**Background**

Toolrooms, repair shops and serious home workshops need a machinist's bench vise to hold metal while it is filed, sawn, drilled, bent and hammered. We want a swivelling one in the trade's 4 in size. It will sell as a middle-priced tool that is expected to last for decades. Cost matters, but not at the expense of strength. We plan 3,000 a year.

**Goals**

- Jaws of the 4 in size (about 102 mm wide), so that the soft jaw covers sold for it fit.
- Opening of at least 150 mm, and at least 80 mm of depth below the jaw tops.
- At least 10 kN of grip at any opening, from a 300 N pull on the handle. The grip stays when the hand lets go.
- From shut to fully open in no more than 45 turns.
- Swivels through a full circle. Locks by hand, without tools, within 3 degrees of any wanted direction. Locked, it holds 400 N m, as when a bar is bent with 500 N at 0.8 m.
- A flat place of at least 50 x 75 mm for hammering small work.
- Gripping faces that the owner can replace.

**Constraints**

- Bolts to a bench with four M12 bolts, within 200 x 200 mm. The bench is drilled to suit.
- Long work can be held upright in front of the bench's edge.
- Jaw tops no more than 240 mm above the bench.
- No more than 28 kg, so that one person can lift it into place.
- Works indoors among filings, cutting oil and grit, which must not fall on the screw.
- If someone puts a pipe on the handle, a cheap part must give way before the jaws or the frame do.
- The maker has a general machine shop with turning, milling, drilling, broaching, grinding, presses and painting. It buys from foundries, forges, heat treaters, platers, steel and tube stockholders, rubber converters, plastics moulders, sheet metal shops and fastener dealers.

## Design

**What the grip does to everything else**

The handle gives 300 N at about 200 mm, so 60 N m. The work sits high above the screw, because the brief wants 80 mm of depth. With jaw faces 25 mm high and their tops 116 mm above the screw, the grip acts 103.5 mm above it. At 14.3 kN, the grip worked out below, that is about 1,480 N m of bending, and it governs the guide, the jaws and the opening.

The other loads are 400 N m about the swivel, hammer blows, and someone with a pipe.

**Guiding the jaw and hiding the screw**

I consider three guides. A solid bar under an open screw is strong enough: 45 mm square, it sees about 97 MPa. But filings fall straight on the thread. A cast channel over the screw keeps them off, but needs long flat faces fitted on several sides of two castings. A round tube around the screw needs one bore and one ground diameter to run in it. Its price is a key to stop it turning. I take the tube.

The slide is C45 tube, 54.92 mm outside and 38 mm inside, in a 55 mm bore. At its weakest section, through the key seat, a key pin hole and the stop's groove, 1,480 N m gives about 149 MPa. The bore is 142 mm long. At 165 mm opening 79 mm of slide are still in it, and I rate the vise there.

The key is 12 x 8 mm drawn steel. It resists the drag of the screw's thrust face on the jaw: 17 kN x 0.12 x 13.7 mm = 28 N m, or about 1 kN on the key.

With no stop, work could be clamped beyond the rating, and at 205 mm the screw would leave the nut and the loose jaw could drop on a foot. So an M10 x 16 cap screw through the body's nose reaches into a groove along the slide, and the groove's end meets it at 165 mm. The groove faces 45 degrees downward, so that filings don't lie in it. A 300 N pull on the handle against the stop pushes with 60 N m / 3.88 mm = 15.5 kN, as the retainer rubs further out than the washer. That is 267 MPa of shear in the M10 thread. An M8 would see 422 MPa, and a class 8.8 screw yields at about 370. The owner takes the screw out with an 8 mm hex key, and the jaw then winds right off for cleaning.

**Where the nut goes**

The simple place for the nut is the tail wall. At 165 mm opening the screw's collar is about 500 mm from that wall, so the screw would have to be over half a metre long, and would stick out behind when shut. Instead I carry the thread forward on a tube inside the slide. The spindle is then 290 mm long from its thrust face, and stays inside. The tube nut's 41 mm flange bears on the rear of a 12 mm wall in the tail. Two 6 mm grooved pins stop it turning and take the push on opening.

The thread is 7/8 in Acme with six threads an inch: 4.23 mm a turn, so 39 turns for 165 mm. Its lead angle is atan(4.233 / (pi x 20.1)) = 3.8 degrees, which holds by itself above a friction of about 0.07. With grease at 0.12, thread and thrust washer together take 3.57 mm of torque arm, and 60 N m / 3.57 mm = 16.8 kN of thrust. The washer is only 32 mm across, to keep that arm short. At full opening 40 mm of screw is in the nut, eight full turns at about 16 MPa.

Not all the thrust reaches the work, because the bent slide rubs at both ends of its bearing. The share lost is 2 x 0.12 x 103.5 / 79 = 0.31 of the grip at 165 mm, which leaves 12.8 kN. With the full 142 mm in the bore, up to about 100 mm opening, it is 14.3 kN.

**Jaws that take hammering**

Body and moving jaw are sand-cast ductile iron, since grey iron is too brittle for jaws that are hit. The necks are 63 mm wide and 40 to 60 mm deep, more towards the foot. At 14.3 kN they see about 25 MPa, so the sides can be scooped away under the horns that back the jaw faces. Both castings part on the middle plane, with draft, and with stock where they are machined. The body has a cored room behind the guide, where bore and keyway run out. Behind the fixed jaw I mill a flat anvil, about 63 x 86 mm.

The jaw inserts are 42CrMo4, 11 mm thick, serrated before they are hardened to 50 HRC. Each is held by two M6 screws reached from the gripping face.

The slide is pressed into the moving jaw with 0.06 mm interference over 56 mm. A dowel in the socket runs in a slot cut in line with the key seat, so the jaw goes on upright. The spindle's collar pushes the jaw through the hardened washer. A horseshoe plate behind the collar draws the jaw back.

**A swivel that holds 400 N m by hand**

Two lock nuts with sliding crossbars need no tools. A hand puts 100 N at 70 mm on each: 7 N m / (0.2 x 10 mm) = 3.5 kN, so 7 kN in all. Plain friction on two faces would hold 7 kN x 0.15 x 2 x 64 mm = 134 N m, a third of what is needed. So an inner ring under the base's lip carries teeth. With 45 degree flanks they hold 7 kN x 64 mm = 450 N m before any friction is counted. Eighty teeth give 4.5 degree steps.

The base has all 80 and the ring has ten beside each bolt. All are as cast, with narrow round crests that slip into the nearest step. Two turns of the nuts let the ring sink 3 mm, clear of the teeth. Radial slots in the body's flange let the ring rock when one nut is tightened first, yet stay close on the bolts against turning.

Base and ring are grey cast iron, as they aren't hammered directly. The base has four feet with 13.5 mm holes on a 176 mm circle. The fixed jaw's face stands 13 mm in front of the base's edge, so long work passes down beside the slide and in front of the bench.

**The part that gives way**

The handle is a 13 mm C45 rod. At 300 N its bending at the spindle head is 300 x 180 / 216 = 250 MPa. At a yield point near 340 MPa it starts to bend at about 400 N, when the slide is at only about 203 MPa. It folds right over at about 1.7 times that, when the slide is at about 345 MPa, near the yield point of C45 too. One knob is cold headed, and the other is riveted on after the rod has gone through the spindle. Rubber rings soften the rod's drop.

**Making and assembly**

At 3,000 a year sand patterns and a forging die for the spindle pay. The lock nuts and loose knob are turned from bar, the retainer and washer are cut from plate, and the end cap is drawn from sheet. Dowels, pins, screws and lock bolts are bought.

1. Press the dowel into the inner ring, screw in the lock bolts, and lower the base over it.
2. Pass the tube nut into the body from the tail, drive its pins, tap in the cap and fix the insert. Set the body on the base and run on the lock nuts.
3. Press guide pin and slide into the moving jaw, pin on the key and fix the insert. Grease the slide, push it into the body and put in the stop screw.
4. Fit handle, bumpers and loose knob to the spindle, then washer and retainer. Screw the spindle in and fix the retainer with three M5 screws.

**Check against the brief**

- Jaws: 102 mm. Met.
- Opening 165 mm (at least 150), depth 88.5 mm to the slide (at least 80). Met.
- Grip: 12.8 kN at full opening when greased, a little less at the jaws' ends. Met on paper, to be tested. Dry, at a friction of 0.15, it falls to about 10 kN at 165 mm, and below that at the jaws' ends, so it just misses. The instructions, still to be written, must tell the owner to keep screw, washer and slide greased, which brings back the 12.8 kN.
- Holds when released: met above a friction of 0.07.
- Turns: 39 (at most 45). Met.
- Swivel: full circle in 4.5 degree steps, so within 2.25 degrees of any direction, without tools. Met. The 400 N m is met by calculation (450 N m with the crossbars pulled close to their ends, before friction), to be tested.
- Anvil: about 63 x 86 mm (at least 50 x 75). Met.
- Replaceable faces: met, two screws each.
- Bench: four M12 bolts, base about 163 x 173 mm (at most 200 x 200). Met.
- Upright work: met, by 13 mm with the base flush with the bench's edge.
- Height: 94 + 116 = 210 mm (at most 240). Met.
- Mass: about 24 kg estimated (at most 28), to be weighed.
- Screw shielded from filings: met by slide, body and cap, though there is no rubber seal.
- Pipe on the handle: the rod starts to bend first by calculation, but folds with no margin left in the slide, which needs a steel with a higher yield point. The press fit under that bending is still to be tested.
- Middle price: not costed, which has to be done before release. The slide's two ground diameters are one cost I accept.
- Decades of use: not shown. Wear of thread, bore and slide among grit has to be tested.

With the stop screw out, the jaw still comes off the nut at 205 mm and can drop on a foot. The instructions must tell the owner to hold the jaw up as it comes off, and to put the screw back before clamping anything. Whether a warning is enough is a question for the buyer, not yet answered. A 300 N pull against the stop also loads the nut pins, the retainer and its screws, drags at the press fit that holds the slide in the jaw, and may bruise the groove's end. That is still to be tested. Before release the retainer's bending between its three screws has to be worked out too, and the plate made thicker if it yields.

I also accept some weak spots. The crossbars don't pass the barrel, and must be slid across before each half turn. Crest can perch on crest close to halfway between steps; the nuts then come tight early, and the user slackens them and nudges the vise. A perched lock isn't shown to hold 400 N m, so this has to be tried on real castings, and the crests narrowed if it happens often. The feet have no spot faces, and there is no grease nipple or thrust bearing.

design.py (build123d, millimetres) builds the pieces and their assembly, and ends with product, the parts list, where each made piece names the folder of its shop programs. Its other words: bodies: what moves as one, the first standing still; joins: how the copies of a body hold; joints: a tree, each at 0 in the pose drawn; after: joints that move first; holds_by: the pair that keeps a setting, or hand, or load; stops: copies that meet at the end of a range; couples: gears, screws, belts and cables; order: each copy with the way it comes from, and how far; show: about six seconds of the product at work; stands: false if it is held, hung or bolted down; mounted: what a wall, door or bench holds; set: formed after fitting; comes_out: pulls right out; edge: stands at a table's edge; yearly: how many are made in a year; spec: the ratings, loads, sizes and flows of such a product; lead: screwed in along its way.

FILE: design.py
"""Machinist's bench vise: round slide, enclosed Acme screw, swivel base."""
from math import asin, cos, degrees, radians, sin, tan

from build123d import *


AXIS_Z = 94
JAW_X = -91  # gripping face of the fixed jaw
GAP, STROKE = 24, 165
BASE_TURN, HANDLE_TURN, HANDLE_SHIFT = -9, 15, 3
DRAFT, DOME, BLEND, EDGE = 1.2, 5, 5, 3
STOCK = 2.5  # on cast faces that are machined

# Jaws: depths are from the gripping face, heights from the screw
JAW_W, JAW_TOP = 102, 116
INSERT_T, INSERT_H, INSERT_SCREW_Y, INSERT_SEAT = 11, 25, 25, 6.5
INSERT_HOLE_D, INSERT_SEAT_D, INSERT_SEAT_R, INSERT_SCREW_L = 6.6, 11.5, 0.762, 16  # for ISO 4762 M6
TOOTH_STEP, TOOTH_DEPTH = 4, 1.1  # diamond serration
LIP, CHIN_Z, THROAT, NECK_W = 3, 79, 26, 63
CROWN, CROWN_R, CROWN_ANGLE = (12, 119), 48, 52
HORN_DEPTH, HORN_Z, HORN_R, HORN_TAPER, HORN_BLEND = 50, 82, 14, 4, 10

# Body, cast in one with its tail
NOSE_X, BODY_END = -90, 174
BARREL = [(NOSE_X + 1, 41), (0, 43.5), (65, 46), (120, 41.5), (152, 35.3), (165, 30.5), (BODY_END, 24.5), (BODY_END + STOCK, 22.3)]  # x, radius; the last row is stock
BARREL_DROOP = 0.5  # the nose hangs low, for metal under the keyway
NECK_FOOT, ANVIL_FRONT, ANVIL_BACK, ANVIL_Z = (82, 46), 89, 173, 51
FLANGE_Z, FLANGE_H, FLANGE_R, FLANGE_TOP_R, FLANGE_RISE = -55, 21, 68, 64, 4
LOCK_Y, LOCK_Z, LOCK_SEAT_D = 55, -35, 19

# Moving jaw
HUB_FRONT, STUB_D, STUB_END = 104, 59, 2  # the stub stays clear of the nose when the jaws are shut
HUB = [(11, 43.5), (50, 46), (103, 41)]  # depth, radius
SLOPE_FOOT = (103, 20)
SOCKET_DEPTH, MOUTH_D, MOUTH_DEPTH = 72, 55.3, 16  # the mouth is relieved, so that only the solid hub grips the slide
# A dowel in the socket's mouth runs in a slot in line with the key seat, and keeps the jaw upright as the slide is pressed in
GUIDE_PIN_D, GUIDE_PIN_L, GUIDE_PIN_DEPTH, GUIDE_PIN_END = 8, 20, 18, 23.8
GUIDE_SLOT_W, GUIDE_SLOT_L = GUIDE_PIN_D + 0.03, SOCKET_DEPTH - GUIDE_PIN_DEPTH + 1
POCKET_D, POCKET_DEPTH, SHANK_HOLE_D = 42, 10.5, 23

# Slide and key
BORE_D, SLIDE_PLAY, PRESS = 55, 0.08, 0.06
GUIDE_L, CORED = 142, [(126, 34), (156, 29)]  # x, radius of the cored room behind the guide
SLIDE_ID, SLIDE_L, LEAD_IN, LEAD_IN_DROP = 38, 317, 2, 0.7  # shut, the slide ends 2 short of the tail's wall
KEY_W, KEY_H, KEY_L, KEY_X, KEY_FLOOR = 12, 8, 180, 197, 23.5
KEYWAY_W, KEYWAY_TO = KEY_W + 0.1, KEY_FLOOR + KEY_H + 0.4
KEY_PIN_D, KEY_PIN_L, KEY_PIN_WALL, KEY_PIN_X = 4, 12, 0.8, 70  # ISO 8752 spring pins in drilled holes

# Stop: a cap screw through the nose, this many degrees below the side, ends in a groove in the slide; seat and floor are from the axis
STOP_D, STOP_L, STOP_X, STOP_ANGLE = 10, 16, -76, 45
STOP_SEAT, STOP_SEAT_D, STOP_FLOOR = 40, 18, 23.5
STOP_GROOVE_W, STOP_GROOVE_L = STOP_D + 1, STROKE + STOP_D + 2

# Spindle with a 7/8-6 Acme thread: x is from the collar's thrust face
ACME_D, LEAD, FLANK = 22.225, 25.4 / 6, 14.5
ACME_DEPTH, ACME_TIP, ACME_MINOR = 2.35, 1.55, 18
SHANK_L, THREAD_X, RELIEF_W, RELIEF_D = 290, 75, 8, 17.2
HEAD_D, HEAD_L, HEAD_CHAMFER, HANDLE_IN = 40, 36, 2, 16
COLLAR_T, GROOVE_W, GROOVE_D = 7, 6.5, 24
WASHER_D, WASHER_HOLE_D, WASHER_T = 32, 22.6, 3  # a narrow face takes little of the handle's torque
RETAINER_D, RETAINER_T, RETAINER_SEAT, RETAINER_PLAY = 70, 4.76, 5.5, 1
RETAINER_SCREW_R, RETAINER_ANGLES, RETAINER_SCREW_L = 27, (-135, 0, 135), 12
RETAINER_HOLE_D, RETAINER_SINK_D = 5.5, 11.2  # for ISO 10642 M5

# Handle
HANDLE_D, HANDLE_L, HANDLE_HOLE = 13, 222, 13.5
KNOB_D, KNOB_H, KNOB_R, KNOB_EDGE = 23, 11, 5, 1
RIVET_D, RIVET_SINK, RIVET_PLAY = 9.9, 1.2, 0.1  # the far knob is riveted on, not upset in place
BUMPER_D, BUMPER_T, BUMPER_GRIP = 27, 6, 0.4

# Tube nut and end cap: both seat on the floor of a recess in the tail
RECESS_DEPTH = 6
CAP_D, CAP_SKIRT, CAP_RISE, CAP_CORNER = 45, 8, 7.5, 5
CAP_T, CAP_GRIP, CAP_LEAD_IN = 1.21, 0.1, 0.4
NUT_D, NUT_L, NUT_BORE, NUT_THREAD_L, NUT_LEAD_IN = 34, 265, 26, 45, 2.5
NUT_FLANGE_D, NUT_FLANGE_T, NUT_SEAT_D, NUT_SEAT_L, SEAT_PLAY = 41, 5, 35, 14, 0.04
NUT_PIN_D, NUT_PIN_L, NUT_PIN_X, NUT_PIN_Y = 6, 18, -6, 12  # ISO 8740 grooved pins, tight in both body and nut

# Base and swivel lock
BASE_H, BASE_R, BASE_TOP_R = AXIS_Z + FLANGE_Z, 78, 74
FOOT_H, FOOT_TIP, FOOT_TIP_W, FOOT_ROOT, FOOT_ROOT_W, FOOT_CORNER = 22, 101, 30, 64, 70, 8
FOOT_ANGLES, BOLT_R, BOLT_HOLE_D = (41, 129, -129, -41), 88, 13.5  # for M12 bench bolts, with washers and nuts under the bench
LIP_R, ROOM_R, ROOM_H, ROOM_RELIEF = 61, 68, 22, 1  # the turned room centres the inner ring
# Cast vee teeth under the base's lip mesh with ten teeth beside each lock bolt; their narrow round crests cam the swivel to the nearest step
COGS, COG_Z, COG_H, COG_FLANK, COG_CREST_R = 80, 26.5, 4, 45, 0.4  # they meet halfway between the ring's rim and the lip
RING_COGS = (-6, -5, -4, -3, -2, 2, 3, 4, 5, 6)
RING_Z, RING_R, RING_H, RING_BOSS_R = 11, ROOM_R - 0.4, 26, LIP_R - 1.5
WINDOW_R, WEB_W, NOTCH_W, NOTCH_END = 44, 28, 10.1, LOCK_Y - 1
DOWEL_D, DOWEL_L, DOWEL_HOLE_D, DOWEL_HOLE_DEPTH = 10, 28, 11, 15  # captive between two blind holes, and free to rock in the body's
DOWEL_GRIP, DOWEL_SPARE, DOWEL_SEAT = 0.01, 0.2, 13
# The lock bolts are screwed tight into the ring with thread locker; with the nuts off it stands on their heads, and their tips stay above the flange
LOCK_BOLT_L = 60
# Radial slots in the flange let the ring rock as one nut is tightened before the other, and stay close on the bolts against turning
LOCK_SLOT_W, LOCK_SLOT_L = 10.4, 12
LOCK_D, LOCK_H, LOCK_CHAMFER, BAR_Z = 17, 32, 0.8, 24
BAR_D, BAR_L, BAR_HOLE = 8, 82, 8.2
BAR_END_D, BAR_END_L, BAR_END_R = 9.5, 2, 0.7  # upset ends keep the sliding crossbar captive
BAR_SEAT_D, BAR_SEAT, BAR_SEAT_SLOPE = 10, 2, 31  # either end sinks into a drilled seat in the lock nut, to pass the cast barrel

# Tapped holes: size, pitch, depth of thread, depth of drill
INSERT_TAP, RETAINER_TAP, LOCK_TAP = (6, 1, 14, 18), (5, 0.8, 12, 15), (10, 1.5, 16.5, 19)

# Places that follow from the sizes
INSERT_Z, LEDGE_Z = JAW_TOP - INSERT_H / 2, JAW_TOP - INSERT_H
RETAINER_DEPTH = HUB_FRONT - RETAINER_SEAT
WASHER_DEPTH = RETAINER_DEPTH - POCKET_DEPTH
RETAINER_SCREWS = [(RETAINER_SCREW_R * sin(radians(a)), RETAINER_SCREW_R * cos(radians(a))) for a in RETAINER_ANGLES]
HEAD_END = -COLLAR_T - GROOVE_W - HEAD_L
HANDLE_X = HEAD_END + HANDLE_IN
MOVING_X = JAW_X - GAP
SPINDLE_X = MOVING_X - WASHER_DEPTH - WASHER_T
SLIDE_X = MOVING_X - SOCKET_DEPTH
NUT_X = BODY_END - RECESS_DEPTH
GUIDE_END = NOSE_X + GUIDE_L
PRESS_L = SOCKET_DEPTH - MOUTH_DEPTH
STOP_END = SOCKET_DEPTH + STROKE - JAW_X + STOP_X + STOP_D / 2  # the groove's end, from the slide's front
STOP_OUT = Rot(90 + STOP_ANGLE, 0, 0)
STOP_AT = Pos(STOP_X) * STOP_OUT * Pos(0, 0, STOP_SEAT)
COG_SLOPE = degrees(asin(tan(radians(90 / COGS)) / tan(radians(COG_FLANK))))
LIP_Z = COG_Z + COG_H / 2
RIM_H = LIP_Z - COG_H - RING_Z
BAR_SEAT_RISE = tan(radians(BAR_SEAT_SLOPE))
BAR_SINK = BAR_SEAT + BAR_SEAT_RISE * ((BAR_SEAT_D - BAR_END_D) / 2 + BAR_END_R * (1 - tan(radians(BAR_SEAT_SLOPE / 2))))
SCREW_START = THREAD_X - RELIEF_W / 2
NUT_START = (SPINDLE_X + SCREW_START + LEAD * (0.5 - HANDLE_TURN / 360) - NUT_X + NUT_L) % LEAD - NUT_L - 2 * LEAD
UP = (Align.CENTER, Align.CENTER, Align.MIN)
DOWN = (Align.CENTER, Align.CENTER, Align.MAX)


def turned(*corners, axis=Axis.X):
    """A round solid from the corners of its half section: (x, radius) about x, or (radius, z) about z. A third number rounds the corner."""
    with BuildPart() as solid:
        with BuildSketch(Plane.XZ) as section:
            Polygon(*[corner[:2] for corner in corners], align=None)
            for *at, radius in [corner for corner in corners if len(corner) == 3]:
                fillet(section.vertices().sort_by_distance(at)[0], radius)
        revolve(axis=axis)
    return solid.part


def across(x):
    """Where a hole along y crosses the x axis."""
    return Plane((x, 0, 0), z_dir=(0, 1, 0))


def blind_hole(d, under, depth, drill):
    """A tapped or reamed hole down from z = 0, drilled under size and ending in the drill's point."""
    r = (d - under) / 2
    return turned((0, 0), (0, -drill - r * tan(radians(20))), (r, -drill), (r, -depth), (d / 2, -depth), (d / 2, 0), axis=Axis.Z)


def acme(root_r, depth, start, length):
    """The turns of a right-hand Acme groove about x. depth is positive for a screw, negative for a nut."""
    reach = depth * 1.1
    mouth = ACME_TIP / 2 + abs(reach) * tan(radians(FLANK))
    with BuildPart() as turn:
        with BuildLine():
            Helix(LEAD, LEAD, root_r)
        with BuildSketch(Plane.XZ):
            Polygon((root_r, -ACME_TIP / 2), (root_r + reach, -mouth), (root_r + reach, mouth), (root_r, ACME_TIP / 2), align=None)
        sweep(is_frenet=True)
    return [Plane.YZ.offset(start + k * LEAD) * turn.part for k in range(int(length / LEAD) + 1)]


def upright(*back):
    """The near half of a jaw's head and neck, gripping toward -x. back is the outline from the foot of its slope on."""
    half = JAW_W / 2 + STOCK
    end = Plane.XZ.offset(half)
    with BuildPart() as jaw:
        with BuildSketch(Plane.XZ) as side:
            with BuildLine():
                Polyline((THROAT, 0), (THROAT, CHIN_Z), (LIP, CHIN_Z), (LIP, CROWN[1]), CROWN)
                crown = JernArc(CROWN, (1, 0), CROWN_R, -CROWN_ANGLE)
                TangentArc(crown @ 1, back[0], tangent=crown % 1)
                Polyline(*back, (THROAT, 0))
            make_face()
            fillet([v for v in side.vertices() if (round(v.X), round(v.Y)) in ((THROAT, CHIN_Z), NECK_FOOT)], EDGE + 1)
        extrude(amount=half, dir=(0, -1, 0))
        draft(jaw.faces().filter_by(Axis.Y, reverse=True), Plane.XZ, DRAFT)
        # The side is scooped away to the neck's width, and leaves the horn that backs the insert
        with BuildPart(mode=Mode.SUBTRACT) as scoop:
            with BuildSketch(end):
                with BuildLine():
                    chin = Line((-20, HORN_Z), (HORN_DEPTH - HORN_R, HORN_Z))
                    horn = JernArc(chin @ 1, (1, 0), HORN_R, 120)
                    out = PolarLine(horn @ 1, 30, direction=horn % 1)
                    Polyline(out @ 1, (200, (out @ 1).Y), (200, -20), (-20, -20), chin @ 0)
                make_face()
            extrude(amount=half - NECK_W / 2, dir=(0, 1, 0))
            draft(scoop.faces().filter_by(Axis.Y, reverse=True), end, -HORN_TAPER)
            fillet(scoop.faces().sort_by(Axis.Y)[-1].edges(), HORN_BLEND)
        cheek = jaw.faces().filter_by(Axis.Y).sort_by(Axis.Y)[1].edges()
        fillet(cheek.filter_by(Axis.Z) + cheek.filter_by(GeomType.CIRCLE).sort_by(SortBy.LENGTH)[-1:], EDGE)
    return jaw.part


def barrel(rows):
    """The near half of a cast barrel through rows of (x, radius), with domed and rounded ends."""
    (start, r0), (end, r1), rise = rows[0], rows[-1], tan(radians(DOME))
    with BuildPart() as solid:
        with BuildSketch(Plane.XZ) as section:
            with BuildLine():
                Spline(*rows)
                Polyline(rows[0], (start - r0 * rise, 0), (end + r1 * rise, 0), rows[-1])
            make_face()
            fillet(section.vertices().sort_by(Axis.Y)[2:], EDGE)
        revolve(axis=Axis.X, revolution_arc=180)
    return solid.part


def seams(builder):
    """The edges where the last two shapes met, off the middle plane."""
    return [e for e in builder.edges(Select.NEW) if e.center().Y < -1]


def insert_seat():
    """What is cut from a jaw that grips toward -x: its top and ends, the insert's ledge and two M6 holes."""
    with BuildPart() as cut:
        with Locations((0, 0, CHIN_Z)):
            Box(2 * (HORN_DEPTH + 5), JAW_W + 10, JAW_TOP, align=UP)
        with BuildSketch(Plane.XZ):
            Polygon((-60, 0), (-60, LEDGE_Z), (INSERT_T, LEDGE_Z), (INSERT_T, JAW_TOP), (60, JAW_TOP), (60, 0), align=None)
        extrude(amount=JAW_W / 2, both=True, mode=Mode.SUBTRACT)
        with Locations(*[Plane((INSERT_T, y, INSERT_Z), z_dir=(-1, 0, 0)) for y in (-INSERT_SCREW_Y, INSERT_SCREW_Y)]):
            add(blind_hole(*INSERT_TAP))
    return cut.part


def body_casting():
    """The body as cast, with its origin on the screw above the swivel."""
    with BuildPart() as body:
        with Locations((JAW_X, 0, 0)):
            add(upright(NECK_FOOT, (ANVIL_FRONT, ANVIL_Z + STOCK), (ANVIL_BACK, ANVIL_Z + STOCK), (ANVIL_BACK, 0)))
        add(barrel(BARREL).rotate(Axis((BODY_END, 0, 0), (0, 1, 0)), -BARREL_DROOP))
        fillet(seams(body), BLEND)
        with BuildSketch(Plane.XZ) as flange:
            with Locations((0, FLANGE_Z)):
                Polygon((0, -2 * STOCK), (FLANGE_R, -2 * STOCK), (FLANGE_TOP_R, FLANGE_H), (0, FLANGE_H + FLANGE_RISE), align=None)
            fillet(flange.vertices().sort_by(Axis.Y)[-2], EDGE - 1)
        revolve(axis=Axis.Z, revolution_arc=-180)
        fillet(seams(body), EDGE)
        mirror(about=Plane.XZ)
    return body.part


def cored_room():
    """The body's hollow behind the guide, clear of slide and key."""
    wide, end = CORED
    return turned((GUIDE_END, 0), (GUIDE_END, wide[1], EDGE), (*wide, BLEND), (*end, EDGE - 1), (end[0], 0))


def make_body():
    with BuildPart() as body:
        add(body_casting())
        split(bisect_by=Plane.YZ.offset(BODY_END), keep=Keep.BOTTOM)
        split(bisect_by=Plane.XY.offset(FLANGE_Z))
        with Locations((JAW_X, 0, 0)):
            add(insert_seat(), mode=Mode.SUBTRACT)
        with Locations((JAW_X + NECK_FOOT[0], 0, ANVIL_Z)):
            Box(ANVIL_BACK, JAW_W, 10, align=(Align.MIN, Align.CENTER, Align.MIN), mode=Mode.SUBTRACT)
        add(cored_room(), mode=Mode.SUBTRACT)
        with BuildSketch(Plane.YZ.offset(GUIDE_END + EDGE)):
            Circle(BORE_D / 2)
            Rectangle(KEYWAY_W, KEYWAY_TO, align=(Align.CENTER, Align.MAX))
        extrude(amount=-GUIDE_L - 10, mode=Mode.SUBTRACT)
        with Locations(Plane.YZ.offset(BODY_END)):
            CounterBoreHole(NUT_SEAT_D / 2, CAP_D / 2, RECESS_DEPTH)
            Cone(CAP_D / 2, CAP_D / 2 + CAP_LEAD_IN, CAP_LEAD_IN, align=DOWN, mode=Mode.SUBTRACT)
        with Locations((0, -LOCK_Y, LOCK_Z), (0, LOCK_Y, LOCK_Z)):
            Cylinder(LOCK_SEAT_D / 2, 10, align=UP, mode=Mode.SUBTRACT)
        with BuildSketch(Plane.XY.offset(LOCK_Z)):
            with GridLocations(0, 2 * LOCK_Y, 1, 2):
                SlotOverall(LOCK_SLOT_L, LOCK_SLOT_W, rotation=90)
        extrude(amount=-FLANGE_H, mode=Mode.SUBTRACT)
        with Locations((0, 0, FLANGE_Z)):
            Cylinder(DOWEL_HOLE_D / 2, DOWEL_HOLE_DEPTH, align=UP, mode=Mode.SUBTRACT)
        with Locations(STOP_AT):
            Cylinder(STOP_D / 2, STOP_SEAT, align=DOWN, mode=Mode.SUBTRACT)
            Cylinder(STOP_SEAT_D / 2, 10, align=UP, mode=Mode.SUBTRACT)
        with Locations(across(NUT_X + NUT_PIN_X)):
            Hole(NUT_PIN_D / 2)
    return body.part


def jaw_casting():
    """The moving jaw as cast, gripping toward -x, with its origin on the screw under the gripping face."""
    with BuildPart() as jaw:
        add(barrel(HUB))
        add(upright(SLOPE_FOOT, (SLOPE_FOOT[0], 0)))
        fillet(seams(jaw), BLEND)
        mirror(about=Plane.XZ)
        add(turned((STUB_END - 2 * STOCK, 0), (STUB_END - STOCK + 0.5, STUB_D / 2), (THROAT, STUB_D / 2), (THROAT, 0)))
        fillet(jaw.edges(Select.NEW), EDGE - 1)
    return jaw.part


def make_moving_jaw():
    with BuildPart() as jaw:
        add(jaw_casting())
        split(bisect_by=Plane.YZ.offset(STUB_END))
        add(insert_seat(), mode=Mode.SUBTRACT)
        with Locations(Plane.YZ):
            Hole(SHANK_HOLE_D / 2)
            Cylinder(BORE_D / 2, SOCKET_DEPTH, align=UP, mode=Mode.SUBTRACT)
            Cylinder(MOUTH_D / 2, MOUTH_DEPTH, align=UP, mode=Mode.SUBTRACT)
        with Locations((GUIDE_PIN_DEPTH, 0, 0)):
            Cylinder((GUIDE_PIN_D - DOWEL_GRIP) / 2, BORE_D, align=DOWN, mode=Mode.SUBTRACT)
        with Locations(Plane.YZ.offset(RETAINER_DEPTH)):
            Cylinder((RETAINER_D + RETAINER_PLAY) / 2, 10, align=UP, mode=Mode.SUBTRACT)
            Cylinder(POCKET_D / 2, POCKET_DEPTH, align=DOWN, mode=Mode.SUBTRACT)
            with Locations(*RETAINER_SCREWS):
                add(blind_hole(*RETAINER_TAP), mode=Mode.SUBTRACT)
    return jaw.part


def serrations():
    """The middle lines of the insert's grooves: pairs of (y, z), each running out past the edges."""
    half, count = INSERT_H / 2 + 1.5, int((JAW_W + INSERT_H) / 2 / TOOTH_STEP)
    return [((k * TOOTH_STEP - way * half, -half), (k * TOOTH_STEP + way * half, half)) for way in (1, -1) for k in range(-count, count + 1)]


def make_insert():
    with BuildPart() as insert:
        Box(INSERT_T, JAW_W, INSERT_H, align=(Align.MIN, Align.CENTER, Align.CENTER))
        for a, b in serrations():
            run = Vector(0, *b) - Vector(0, *a)
            with BuildSketch(Plane((0, *a), x_dir=(1, 0, 0), z_dir=run)):
                RegularPolygon(TOOTH_DEPTH, 4)
            extrude(amount=run.length, mode=Mode.SUBTRACT)
        with Locations(*[Plane((0, y, 0), z_dir=(-1, 0, 0)) for y in (-INSERT_SCREW_Y, INSERT_SCREW_Y)]):
            CounterBoreHole(INSERT_HOLE_D / 2, INSERT_SEAT_D / 2, INSERT_SEAT)
        fillet(insert.edges().filter_by(GeomType.CIRCLE).filter_by_position(Axis.X, INSERT_SEAT - 0.1, INSERT_SEAT + 0.1).group_by(SortBy.RADIUS)[-1], INSERT_SEAT_R)
    return insert.part


def stop_groove():
    """What is cut from the slide for the stop screw's end, before it is turned to the screw."""
    with BuildPart() as groove:
        with BuildSketch(Plane.XY.offset(STOP_FLOOR)):
            with Locations((STOP_END - STOP_GROOVE_L / 2, 0)):
                SlotOverall(STOP_GROOVE_L, STOP_GROOVE_W)
        extrude(amount=10)
    return groove.part

def make_slide():
    run, seat, bore = (BORE_D - SLIDE_PLAY) / 2, (BORE_D + PRESS) / 2, SLIDE_ID / 2
    with BuildPart() as slide:
        add(turned((0, bore), (0, seat - LEAD_IN_DROP), (LEAD_IN, seat), (PRESS_L, seat), (PRESS_L, run),
                   (SLIDE_L - LEAD_IN, run), (SLIDE_L, run - LEAD_IN_DROP), (SLIDE_L, bore)))
        with BuildSketch(Plane.XY.offset(-KEY_FLOOR)):
            with Locations((KEY_X, 0)):
                SlotCenterToCenter(KEY_L, KEY_W)
            SlotCenterPoint((0, 0), (GUIDE_SLOT_L, 0), GUIDE_SLOT_W)
        extrude(amount=-KEY_H, mode=Mode.SUBTRACT)
        add(STOP_OUT * stop_groove(), mode=Mode.SUBTRACT)
        with Locations((KEY_X - KEY_PIN_X, 0, 0), (KEY_X + KEY_PIN_X, 0, 0)):
            Cylinder(KEY_PIN_D / 2, BORE_D, align=DOWN, mode=Mode.SUBTRACT)
    return slide.part


def make_key():
    with BuildPart() as key:
        Box(KEY_L, KEY_W, KEY_H, align=DOWN)
        with GridLocations(2 * KEY_PIN_X, 0, 2, 1):
            Hole(KEY_PIN_D / 2)
    return key.part


def make_spindle():
    head, neck, shank, root = HEAD_D / 2, GROOVE_D / 2, ACME_D / 2, RELIEF_D / 2
    with BuildPart() as spindle:
        add(turned((HEAD_END, 0), (HEAD_END, head - HEAD_CHAMFER), (HEAD_END + HEAD_CHAMFER, head), (HEAD_END + HEAD_L, head),
                   (HEAD_END + HEAD_L, neck), (-COLLAR_T, neck), (-COLLAR_T, head), (0, head), (0, shank),
                   (THREAD_X - RELIEF_W, shank), (THREAD_X - RELIEF_W, root), (THREAD_X, root), (THREAD_X, shank),
                   (SHANK_L - shank + root, shank), (SHANK_L, root), (SHANK_L, 0)))
        with Locations(across(HANDLE_X)):
            Hole(HANDLE_HOLE / 2)
        add(acme(shank - ACME_DEPTH, ACME_DEPTH, SCREW_START, SHANK_L - SCREW_START), mode=Mode.SUBTRACT)
    return spindle.part

def make_tube_nut():
    seat, tube, bore, minor = (NUT_SEAT_D - SEAT_PLAY) / 2, NUT_D / 2, NUT_BORE / 2, ACME_MINOR / 2
    with BuildPart() as nut:
        add(turned((NUT_FLANGE_T, bore), (NUT_FLANGE_T, NUT_FLANGE_D / 2), (0, NUT_FLANGE_D / 2), (0, seat), (-NUT_SEAT_L, seat), (-NUT_SEAT_L - LEAD_IN, tube),
                   (-NUT_L, tube), (-NUT_L, minor + NUT_LEAD_IN), (NUT_LEAD_IN - NUT_L, minor), (NUT_THREAD_L - NUT_L, minor), (NUT_THREAD_L - NUT_L + bore - minor, bore)))
        with Locations(across(NUT_PIN_X)):
            Hole(NUT_PIN_D / 2)
        add(acme(minor + ACME_DEPTH, -ACME_DEPTH, NUT_START, NUT_THREAD_L + 3 * LEAD), mode=Mode.SUBTRACT)
    return nut.part


def dome():
    """The outside of the end cap, standing on its rim."""
    r = (CAP_D + CAP_GRIP) / 2
    with BuildPart() as solid:
        with BuildSketch(Plane.XZ) as section:
            with BuildLine():
                Polyline((0, CAP_SKIRT + CAP_RISE), (0, 0), (r, 0), (r, CAP_SKIRT))
                TangentArc((0, CAP_SKIRT + CAP_RISE), (r, CAP_SKIRT), tangent=(1, 0))
            make_face()
            fillet(section.vertices().sort_by(Axis.Y)[-2], CAP_CORNER)
        revolve(axis=Axis.Z)
    return solid.part


def make_cap():
    with BuildPart() as cap:
        add(dome())
        offset(amount=-CAP_T, openings=cap.faces().sort_by(Axis.Z)[0])
    return cap.part


def make_washer():
    with BuildPart() as washer:
        Cylinder(WASHER_D / 2, WASHER_T, align=UP)
        Hole(WASHER_HOLE_D / 2)
    return washer.part


def make_retainer():
    with BuildPart() as retainer:
        with BuildSketch() as plate:
            Circle(RETAINER_D / 2)
            SlotCenterPoint((0, -RETAINER_D / 2), (0, 0), GROOVE_D + RETAINER_PLAY, mode=Mode.SUBTRACT)
            fillet(plate.vertices().group_by(Axis.Y)[0], EDGE)
        extrude(amount=RETAINER_T)
        with Locations(*[(x, y, RETAINER_T) for x, y in RETAINER_SCREWS]):
            CounterSinkHole(RETAINER_HOLE_D / 2, RETAINER_SINK_D / 2, counter_sink_angle=90)
    return retainer.part


def knob_shape():
    with BuildPart() as knob:
        Cylinder(KNOB_D / 2, KNOB_H, align=UP)
        fillet(knob.edges().sort_by(Axis.Z)[-1], KNOB_R)
        fillet(knob.edges().sort_by(Axis.Z)[0], KNOB_EDGE)
    return knob.part


def rivet():
    """The handle's reduced end, as riveted over in the knob."""
    r = RIVET_D / 2
    return turned((0, 0), (r, 0), (r, KNOB_H - RIVET_SINK), (r + RIVET_SINK, KNOB_H), (0, KNOB_H), axis=Axis.Z)


def make_handle():
    with BuildPart() as handle:
        Cylinder(HANDLE_D / 2, HANDLE_L)
        add(Rot(180, 0, 0) * Pos(0, 0, HANDLE_L / 2) * knob_shape())
        add(Pos(0, 0, HANDLE_L / 2) * rivet())
    return handle.part


def make_knob():
    with BuildPart() as knob:
        add(knob_shape())
        with Locations((0, 0, KNOB_H)):
            CounterSinkHole((RIVET_D + RIVET_PLAY) / 2, RIVET_D / 2 + RIVET_SINK, counter_sink_angle=90)
    return knob.part


def make_bumper():
    with BuildPart() as bumper:
        Cylinder(BUMPER_D / 2, BUMPER_T)
        Hole((HANDLE_D - BUMPER_GRIP) / 2)
    return bumper.part


def base_casting():
    """The base's outside, with stock under its feet."""
    floor = Plane.XY.offset(-STOCK)
    with BuildPart() as foot:
        with BuildSketch(floor) as plan:
            Polygon((FOOT_ROOT, -FOOT_ROOT_W / 2), (FOOT_TIP, -FOOT_TIP_W / 2), (FOOT_TIP, FOOT_TIP_W / 2), (FOOT_ROOT, FOOT_ROOT_W / 2), align=None)
            fillet(plan.vertices().group_by(Axis.X)[-1], FOOT_CORNER)
        extrude(amount=FOOT_H + STOCK)
        draft(foot.faces().filter_by(Axis.Z, reverse=True), floor, 2 * DRAFT)
        fillet(foot.edges().group_by(Axis.Z)[-1].sort_by(Axis.X)[1:], EDGE - 1)
    with BuildPart() as base:
        add(turned((0, -STOCK), (BASE_R, -STOCK), (BASE_TOP_R, BASE_H, EDGE), (0, BASE_H), axis=Axis.Z))
        add([Rot(0, 0, angle) * foot.part for angle in FOOT_ANGLES])
        fillet([e for e in base.edges(Select.NEW) if e.center().Z > 0], EDGE - 1)
    return base.part


def cogs(inner, outer, places):
    """Teeth of the swivel lock, pointing up, at places counted from the y axis. They slope to the origin, so that their flanks bear all along."""
    foot = COG_H * tan(radians(COG_FLANK))
    with BuildPart() as cog:
        with BuildSketch(Plane.XZ.offset(inner)) as section:
            Polygon((-foot, -COG_H), (foot, -COG_H), (0, 0), align=None)
            fillet(section.vertices().sort_by(Axis.Y)[-1], COG_CREST_R)
        extrude(amount=outer - inner)
    return [Rot(0, 0, k * 360 / COGS) * Rot(-COG_SLOPE, 0, 0) * cog.part for k in places]


def base_room(spare=0):
    """The base's hollow, with the gaps between its teeth; spare is left on the walls that are turned."""
    lip, room, relief = LIP_R - spare, ROOM_R - spare, ROOM_R + ROOM_RELIEF
    with BuildPart() as hollow:
        add(turned((0, -STOCK), (room, -STOCK), (room, ROOM_H - ROOM_RELIEF - spare), (relief, ROOM_H), (relief, LIP_Z), (0, LIP_Z), axis=Axis.Z))
        with Locations(Pos(0, 0, COG_Z) * Rot(0, 180, 180 / COGS)):
            add(cogs(lip - 1, relief + 1, range(COGS)), mode=Mode.SUBTRACT)
        Cylinder(lip, BASE_H + STOCK, align=UP)
    return hollow.part


def make_base():
    with BuildPart() as base:
        add(base_casting())
        split(bisect_by=Plane.XY)
        add(base_room(), mode=Mode.SUBTRACT)
        with Locations(*[Rot(0, 0, angle) * Pos(BOLT_R, 0) for angle in FOOT_ANGLES]):
            Hole(BOLT_HOLE_D / 2)
    return base.part


def windows():
    """The two cast openings beside the inner ring's crossbar, running past both faces."""
    with BuildPart() as cut:
        with BuildSketch(Plane.XY.offset(-BLEND)) as plan:
            Circle(WINDOW_R)
            Rectangle(WEB_W, 2 * WINDOW_R, mode=Mode.SUBTRACT)
            fillet(plan.vertices(), BLEND)
        extrude(amount=RING_H + 2 * BLEND, taper=-2)
    return cut.part


def ring_casting():
    """The inner ring as cast, with stock on its rim and on both faces."""
    rim, top = RING_R + STOCK, RING_H + STOCK
    with BuildPart() as ring:
        add(turned((0, -STOCK), (rim, -STOCK), (rim - 0.5, RIM_H), (RING_BOSS_R, RIM_H, EDGE - 1), (RING_BOSS_R - 0.5, top), (0, top), axis=Axis.Z))
        add(windows(), mode=Mode.SUBTRACT)
        with Locations((0, 0, COG_Z - RING_Z)):
            add(cogs(RING_BOSS_R - 1, RING_R + 1, [side + k for side in (0, COGS / 2) for k in RING_COGS]))
    return ring.part


def make_inner_ring():
    with BuildPart() as ring:
        add(ring_casting())
        Cylinder(RING_R, RING_H, align=UP, mode=Mode.INTERSECT)
        with Locations((0, 0, RING_H)):
            add(blind_hole(DOWEL_D - DOWEL_GRIP, DOWEL_SPARE - DOWEL_GRIP, DOWEL_SEAT, DOWEL_SEAT + 1), mode=Mode.SUBTRACT)
        with GridLocations(0, 2 * LOCK_Y, 1, 2):
            Hole(LOCK_TAP[0] / 2)
        # Notches, open to the rim, back the lock bolts up to the body
        with BuildSketch(Plane.XY.offset(RIM_H)):
            with GridLocations(0, 2 * RING_R, 1, 2):
                SlotCenterToCenter(2 * (RING_R - NOTCH_END), NOTCH_W, rotation=90)
        extrude(amount=RING_H, mode=Mode.SUBTRACT)
    return ring.part


def make_lock_nut():
    size, pitch, thread, depth = LOCK_TAP
    seat = BAR_SEAT_D / 2
    with BuildPart() as nut:
        Cylinder(LOCK_D / 2, LOCK_H, align=UP)
        chamfer(nut.edges().filter_by(GeomType.CIRCLE), LOCK_CHAMFER)
        with Locations(Rot(180, 0, 0)):
            CounterBoreHole((size - pitch) / 2, size / 2, thread, depth)
        with Locations(Plane((0, 0, BAR_Z), z_dir=(1, 0, 0))):
            Hole(BAR_HOLE / 2)
        with Locations(*[Plane((way * LOCK_D / 2, 0, BAR_Z), z_dir=(way, 0, 0)) for way in (1, -1)]):
            add(turned((0, 0), (0, -BAR_SEAT - seat * BAR_SEAT_RISE), (seat, -BAR_SEAT), (seat, 0), axis=Axis.Z), mode=Mode.SUBTRACT)
    return nut.part


def make_crossbar():
    with BuildPart() as bar:
        with Locations((0, 0, BAR_L / 2)):
            Cylinder(BAR_END_D / 2, BAR_END_L, align=DOWN)
        fillet(bar.edges().filter_by(GeomType.CIRCLE), BAR_END_R)
        mirror(about=Plane.XY)
        Cylinder(BAR_D / 2, BAR_L)
    return bar.part


def make_pin(d, length):
    with BuildPart() as pin:
        Cylinder(d / 2, length, align=UP)
        chamfer(pin.edges().filter_by(GeomType.CIRCLE), d / 10)
    return pin.part


def make_key_pin():
    with BuildPart() as pin:
        add(make_pin(KEY_PIN_D, KEY_PIN_L))
        Hole(KEY_PIN_D / 2 - KEY_PIN_WALL)
        Box(KEY_PIN_D, KEY_PIN_WALL / 2, KEY_PIN_L, align=(Align.MIN, Align.CENTER, Align.MIN), mode=Mode.SUBTRACT)
    return pin.part


def make_insert_screw():
    with BuildPart() as screw:
        Cylinder(5, 6, align=UP)
        Cylinder(3, INSERT_SCREW_L, align=DOWN)
        with BuildSketch(Plane.XY.offset(6)):
            RegularPolygon(2.5, 6, major_radius=False)
        extrude(amount=-3.3, mode=Mode.SUBTRACT)
    return screw.part


def make_stop_screw():
    with BuildPart() as screw:
        Cylinder(8, 10, align=UP)
        Cylinder(STOP_D / 2, STOP_L, align=DOWN)
        with BuildSketch(Plane.XY.offset(10)):
            RegularPolygon(4, 6, major_radius=False)
        extrude(amount=-5, mode=Mode.SUBTRACT)
    return screw.part


def make_retainer_screw():
    with BuildPart() as screw:
        Cone(2.5, 5.6, 3.1, align=DOWN)
        Cylinder(2.5, RETAINER_SCREW_L, align=DOWN)
        with BuildSketch():
            RegularPolygon(1.5, 6, major_radius=False)
        extrude(amount=-2.2, mode=Mode.SUBTRACT)
    return screw.part


def make_lock_bolt():
    with BuildPart() as bolt:
        with BuildSketch():
            RegularPolygon(8, 6, major_radius=False)
        extrude(amount=6.4)
        Cylinder(5, LOCK_BOLT_L, align=DOWN)
    return bolt.part


if __name__ == "__main__":
    on_axis = Pos(0, 0, AXIS_Z)
    fixed, moving = on_axis * Pos(JAW_X), on_axis * Pos(MOVING_X) * Rot(0, 0, 180)
    along_x = Plane.YZ.location
    slide_at, spindle_at = on_axis * Pos(SLIDE_X), on_axis * Pos(SPINDLE_X) * Rot(HANDLE_TURN, 0, 0)
    handle_at = spindle_at * Pos(HANDLE_X, HANDLE_SHIFT) * Rot(-90, 0, 0)
    retainer_at = moving * Pos(RETAINER_DEPTH) * along_x
    locks = [Pos(0, y) for y in (-LOCK_Y, LOCK_Y)]
    insert, insert_screw, retainer_screw = make_insert(), make_insert_screw(), make_retainer_screw()
    key_pin, nut_pin, bumper = make_key_pin(), make_pin(NUT_PIN_D, NUT_PIN_L), make_bumper()
    lock_bolt, lock_nut, crossbar = make_lock_bolt(), make_lock_nut(), make_crossbar()
    assembly = Compound(children=[
        Rot(0, 0, BASE_TURN) * make_base(),  # Base-1
        on_axis * make_body(),  # Body-1
        Pos(0, 0, RING_Z) * make_inner_ring(),  # Inner ring-1
        Pos(0, 0, RING_Z + RING_H - DOWEL_SEAT) * make_pin(DOWEL_D, DOWEL_L),  # Centre dowel-1
        *[at * Pos(0, 0, RING_Z) * Rot(180, 0, 0) * lock_bolt for at in locks],  # Lock bolt
        *[at * on_axis * Pos(0, 0, LOCK_Z) * lock_nut for at in locks],  # Lock nut
        *[at * on_axis * Pos(0, 0, LOCK_Z + BAR_Z) * along_x * crossbar for at in locks],  # Crossbar
        on_axis * Pos(NUT_X) * make_tube_nut(),  # Tube nut-1
        *[on_axis * Pos(NUT_X + NUT_PIN_X) * Rot(a, 0, 0) * Pos(0, 0, NUT_PIN_Y) * nut_pin for a in (90, -90)],  # Nut pin
        on_axis * Pos(NUT_X) * along_x * make_cap(),  # End cap-1
        on_axis * STOP_AT * make_stop_screw(),  # Stop screw-1
        moving * make_moving_jaw(),  # Moving jaw-1
        moving * Pos(GUIDE_PIN_DEPTH, 0, -GUIDE_PIN_END - GUIDE_PIN_L) * make_pin(GUIDE_PIN_D, GUIDE_PIN_L),  # Guide pin-1
        slide_at * make_slide(),  # Slide-1
        slide_at * Pos(KEY_X, 0, -KEY_FLOOR) * make_key(),  # Key-1
        *[slide_at * Pos(KEY_X + x, 0, 0.2 - KEY_FLOOR - KEY_H) * key_pin for x in (-KEY_PIN_X, KEY_PIN_X)],  # Key pin
        *[at * Pos(0, 0, INSERT_Z) * insert for at in (fixed, moving)],  # Jaw insert
        *[at * Pos(INSERT_SEAT, y, INSERT_Z) * Rot(0, -90, 0) * insert_screw for at in (fixed, moving) for y in (-INSERT_SCREW_Y, INSERT_SCREW_Y)],  # Insert screw
        moving * Pos(WASHER_DEPTH) * along_x * make_washer(),  # Thrust washer-1
        retainer_at * make_retainer(),  # Retainer-1
        *[retainer_at * Pos(x, y, RETAINER_T) * retainer_screw for x, y in RETAINER_SCREWS],  # Retainer screw
        spindle_at * make_spindle(),  # Spindle-1
        handle_at * make_handle(),  # Handle-1
        handle_at * Pos(0, 0, HANDLE_L / 2) * make_knob(),  # Knob-1
        *[handle_at * Pos(0, 0, way * (HANDLE_L - BUMPER_T) / 2) * bumper for way in (-1, 1)],  # Bumper
    ])

COLOUR = "#5f7d82 paint"
TURN = 360 / LEAD  # degrees of the spindle for a millimetre of the jaw
HANDLE_RUN = (HANDLE_L - HEAD_D) / 2 - BUMPER_T
BAR_RUN = (BAR_L - LOCK_D) / 2 + BAR_SINK - BAR_END_L
HANDLE_WAY = [0, cos(radians(HANDLE_TURN)), sin(radians(HANDLE_TURN))]
STOP_WAY = [0, -cos(radians(STOP_ANGLE)), -sin(radians(STOP_ANGLE))]
SIDES = (("near", -1), ("far", 1))
UNLOCK = 720  # degrees of both lock nuts that let the inner ring sink out of the base's teeth
DROP = LOCK_TAP[1] * UNLOCK / 360
NUT_OFF = (RING_Z + LOCK_BOLT_L - AXIS_Z - LOCK_Z) / LOCK_TAP[1] * 360
SLACK = {f"{side} lock": UNLOCK for side, way in SIDES}

product = {
    "name": "Machinist's bench vise with swivel base",
    "yearly": 3000,
    "pieces": {
        "Base": {"folder": "base", "material": "cast iron", "finish": COLOUR},
        "Body": {"folder": "body", "material": "ductile iron", "finish": COLOUR},
        "Inner ring": {"folder": "inner_ring", "material": "cast iron", "finish": "cast iron"},
        "Lock nut": {"folder": "lock_nut", "material": "free-cutting steel 11SMnPb30", "finish": "zinc steel",
                     "threads": [{"male": False, "d": 10, "pitch": 1.5, "from": [0, 0, 0], "to": [0, 0, LOCK_TAP[2]]}]},
        "Crossbar": {"folder": "crossbar", "material": "alloy steel 42CrMo4", "finish": "zinc steel", "set": True},
        "Tube nut": {"folder": "tube_nut", "material": "ductile iron", "finish": "cast iron"},
        "End cap": {"folder": "cap", "material": "steel DC01", "finish": COLOUR},
        "Moving jaw": {"folder": "moving_jaw", "material": "ductile iron", "finish": COLOUR},
        "Slide": {"folder": "slide", "material": "steel C45", "finish": "steel"},
        "Key": {"folder": "key", "material": "steel C45", "finish": "steel"},
        "Jaw insert": {"folder": "insert", "material": "alloy steel 42CrMo4", "finish": "steel"},
        "Thrust washer": {"folder": "washer", "material": "steel C45", "finish": "steel"},
        "Retainer": {"folder": "retainer", "material": "mild steel S235", "finish": "zinc steel"},
        "Spindle": {"folder": "spindle", "material": "steel C45", "finish": "zinc steel"},
        "Handle": {"folder": "handle", "material": "steel C45", "finish": "zinc steel", "set": True},
        "Knob": {"folder": "knob", "material": "free-cutting steel 11SMnPb30", "finish": "zinc steel"},
        "Bumper": {"folder": "bumper", "material": "rubber NBR", "finish": "black rubber"},
        "Centre dowel": {"bought": f"ISO2338 {DOWEL_D}x{DOWEL_L}"},
        "Guide pin": {"bought": f"ISO2338 {GUIDE_PIN_D}x{GUIDE_PIN_L}"},
        "Nut pin": {"bought": f"grooved pin ISO 8740 {NUT_PIN_D}x{NUT_PIN_L}", "material": "free-cutting steel 11SMnPb30", "finish": COLOUR, "grams": 4},
        "Key pin": {"bought": f"spring pin ISO 8752 {KEY_PIN_D}x{KEY_PIN_L}", "material": "spring steel", "finish": "blackened steel", "grams": 0.7},
        "Lock bolt": {"bought": f"ISO4017 M10x{LOCK_BOLT_L}"},
        "Insert screw": {"bought": f"ISO4762 M6x{INSERT_SCREW_L}"},
        "Retainer screw": {"bought": f"ISO10642 M5x{RETAINER_SCREW_L}"},
        "Stop screw": {"bought": f"ISO4762 M{STOP_D}x{STOP_L}"},
    },
    "bodies": {
        "base": ["Base-1"],
        "ring": ["Inner ring-1", "Centre dowel-1", "Lock bolt-1", "Lock bolt-2"],
        "body": ["Body-1", "Tube nut-1", "Nut pin-1", "Nut pin-2", "End cap-1", "Jaw insert-1", "Insert screw-1", "Insert screw-2", "Stop screw-1"],
        "jaw": ["Moving jaw-1", "Guide pin-1", "Slide-1", "Key-1", "Key pin-1", "Key pin-2", "Jaw insert-2", "Insert screw-3", "Insert screw-4",
                "Thrust washer-1", "Retainer-1", "Retainer screw-1", "Retainer screw-2", "Retainer screw-3"],
        "spindle": ["Spindle-1"],
        "handle": ["Handle-1", "Knob-1", "Bumper-1", "Bumper-2"],
        "near lock": ["Lock nut-1"], "far lock": ["Lock nut-2"],
        "near bar": ["Crossbar-1"], "far bar": ["Crossbar-2"],
    },

    "joins": [
        ["Slide-1", "Moving jaw-1", "press"], ["Guide pin-1", "Moving jaw-1", "press"],
        ["Centre dowel-1", "Inner ring-1", "press"], ["End cap-1", "Body-1", "press"],
        *[[f"Key pin-{k}", other, "press"] for k in (1, 2) for other in ("Key-1", "Slide-1")],
        *[[f"Nut pin-{k}", other, "press"] for k in (1, 2) for other in ("Body-1", "Tube nut-1")],
        *[[f"Bumper-{k}", "Handle-1", "press"] for k in (1, 2)], ["Handle-1", "Knob-1", "stake"],
    ],
    "joints": [
        {"name": "swivel", "type": "hinge", "on": "base", "moves": "body", "at": [0, 0, BASE_H], "axis": [0, 0, 1],
         "after": {**SLACK, "ring": -DROP}, "holds_by": ["Inner ring-1", "Base-1"]},
        # The ranges end at the rated stroke, with 79 of slide in the bore and 40 of screw in the nut; the stop screw holds the jaw there
        {"name": "jaw", "type": "slide", "on": "body", "moves": "jaw", "at": [NOSE_X, 0, AXIS_Z], "axis": [1, 0, 0], "range": [GAP - STROKE, GAP]},
        {"name": "spindle", "type": "hinge", "on": "jaw", "moves": "spindle", "at": [SPINDLE_X, 0, AXIS_Z], "axis": [1, 0, 0], "range": [(GAP - STROKE) * TURN, GAP * TURN]},
        {"name": "handle", "type": "slide", "on": "spindle", "moves": "handle", "at": [SPINDLE_X + HANDLE_X, 0, AXIS_Z], "axis": HANDLE_WAY,
         "range": [-HANDLE_RUN - HANDLE_SHIFT, HANDLE_RUN - HANDLE_SHIFT], "holds_by": "posed"},
        {"name": "ring", "type": "slide", "on": "body", "moves": "ring", "at": [0, 0, BASE_H], "axis": [0, 0, 1], "range": [-DROP, 0],
         "after": SLACK, "holds_by": ["Lock bolt-1", "Lock nut-1"]},
        *[joint for side, way in SIDES for joint in (
            {"name": f"{side} lock", "type": "screw", "on": "ring", "moves": f"{side} lock", "at": [0, way * LOCK_Y, AXIS_Z + LOCK_Z], "axis": [0, 0, 1],
             "pitch": LOCK_TAP[1], "range": [0, NUT_OFF], "comes_out": True, "after": {f"{side} bar": way * BAR_RUN}},
            {"name": f"{side} bar", "type": "slide", "on": f"{side} lock", "moves": f"{side} bar", "at": [0, way * LOCK_Y, AXIS_Z + LOCK_Z + BAR_Z], "axis": [1, 0, 0],
             "range": [-BAR_RUN, BAR_RUN]})],
    ],
    "stops": [{"joint": "jaw", "at": GAP, "between": ["Jaw insert-1", "Jaw insert-2"]},
              {"joint": "jaw", "at": GAP - STROKE, "between": ["Slide-1", "Stop screw-1"]},
              {"joint": "ring", "at": 0, "between": ["Inner ring-1", "Base-1"]}, {"joint": "ring", "at": -DROP, "between": ["Lock nut-1", "Body-1"]}],
    "couples": [{"follows": "jaw", "drive": "spindle", "ratio": 1 / TURN, "between": ["Tube nut-1", "Spindle-1"]}],

    "order": [
        {"put": ["Inner ring-1"]},
        {"put": ["Centre dowel-1"], "from": [0, 0, 1], "travel": 30},
        {"put": ["Lock bolt-1", "Lock bolt-2"], "from": [0, 0, -1], "travel": 70},
        {"put": ["Base-1"], "from": [0, 0, 1], "travel": 80},
        {"group": "fixed half", "steps": [
            {"put": ["Body-1"]},
            {"put": ["Tube nut-1"], "from": [1, 0, 0], "travel": 285},
            {"put": ["Nut pin-1"], "from": [0, -1, 0], "travel": 35},
            {"put": ["Nut pin-2"], "from": [0, 1, 0], "travel": 35},
            {"put": ["End cap-1"], "from": [1, 0, 0], "travel": 20},
            {"put": ["Jaw insert-1"], "from": [-1, 0, 0], "travel": 20},
            {"put": ["Insert screw-1", "Insert screw-2"], "from": [-1, 0, 0], "travel": 30}]},
        {"put": ["@fixed half"], "from": [0, 0, 1], "travel": 50},
        *[step for k in (1, 2) for step in (
            {"group": f"lock {k}", "steps": [
                {"put": [f"Lock nut-{k}"]},
                {"put": [f"Crossbar-{k}"], "from": [-1, 0, 0], "travel": 60}]},
            {"put": [f"@lock {k}"], "from": [0, 0, 1], "travel": 25})],
        {"group": "moving half", "steps": [
            {"put": ["Moving jaw-1"]},
            {"put": ["Guide pin-1"], "from": [0, 0, -1], "travel": 30},
            {"put": ["Slide-1"], "from": [1, 0, 0], "travel": 80},
            {"put": ["Key-1"], "from": [0, 0, -1], "travel": 15},
            {"put": ["Key pin-1", "Key pin-2"], "from": [0, 0, -1], "travel": 20},
            {"put": ["Jaw insert-2"], "from": [1, 0, 0], "travel": 20},
            {"put": ["Insert screw-3", "Insert screw-4"], "from": [1, 0, 0], "travel": 30}]},
        # Bore, key, thread and thrust washer are packed with grease as they go together
        {"put": ["@moving half"], "from": [-1, 0, 0], "travel": 260},
        {"put": ["Stop screw-1"], "from": STOP_WAY, "travel": 20},
        {"group": "screw", "steps": [
            {"put": ["Handle-1"]},
            {"put": ["Bumper-1"], "from": HANDLE_WAY, "travel": 245},
            {"put": ["Spindle-1"], "from": HANDLE_WAY, "travel": 155},
            {"put": ["Bumper-2"], "from": HANDLE_WAY, "travel": 25},
            {"put": ["Knob-1"], "from": HANDLE_WAY, "travel": 20},
            {"put": ["Thrust washer-1"], "from": [1, 0, 0], "travel": 300},
            {"put": ["Retainer-1"], "from": [0, 0, 1], "travel": 60}]},
        {"put": ["@screw"], "from": [-1, 0, 0], "travel": 320, "lead": LEAD, "at": [SPINDLE_X, 0, AXIS_Z]},
        {"put": ["Retainer screw-1", "Retainer screw-2", "Retainer screw-3"], "from": [-1, 0, 0], "travel": 20},
    ],
    "show": [
        {"move": {"spindle": GAP * TURN}, "seconds": 1},
        {"move": {"spindle": -60 * TURN}, "seconds": 2.5},
        # The crossbars don't pass the barrel: the hand slides them across before each half turn
        *[step for k in range(UNLOCK // 180) for step in (
            {"move": {f"{side} bar": way * (-1) ** k * BAR_RUN for side, way in SIDES}, "seconds": 0.15},
            {"move": {f"{side} lock": 180 * (k + 1) for side, way in SIDES}, "seconds": 0.25})],
        {"move": {"ring": -DROP}, "seconds": 0.2},
        {"move": {"swivel": 45}, "seconds": 1},
    ],
    "stands": False, "mounted": ["Base-1"], "edge": [-1, 0, BOLT_R],
    "spec": {
        "mates": [["Base-1", f"PCD {2 * BOLT_R:g}"]],
        "work": [{"drive": "spindle", "by": "arm", "out": "jaw", "travel": STROKE, "newtons": 10000}],
        "loads": [{"joint": "spindle", "newton_metres": 60}, *[{"joint": f"{side} lock", "newton_metres": 19} for side, way in SIDES],
                  {"on": "Body-1", "newtons": 4400, "way": [0, 1, 0], "at": [JAW_X + LIP, -JAW_W / 2, AXIS_Z + CHIN_Z + 6]},  # about 400 N m on the locked swivel
                  {"on": "Body-1", "newtons": 2000, "way": [0, 0, -1], "at": [40, 0, AXIS_Z + ANVIL_Z]}],
    },
}
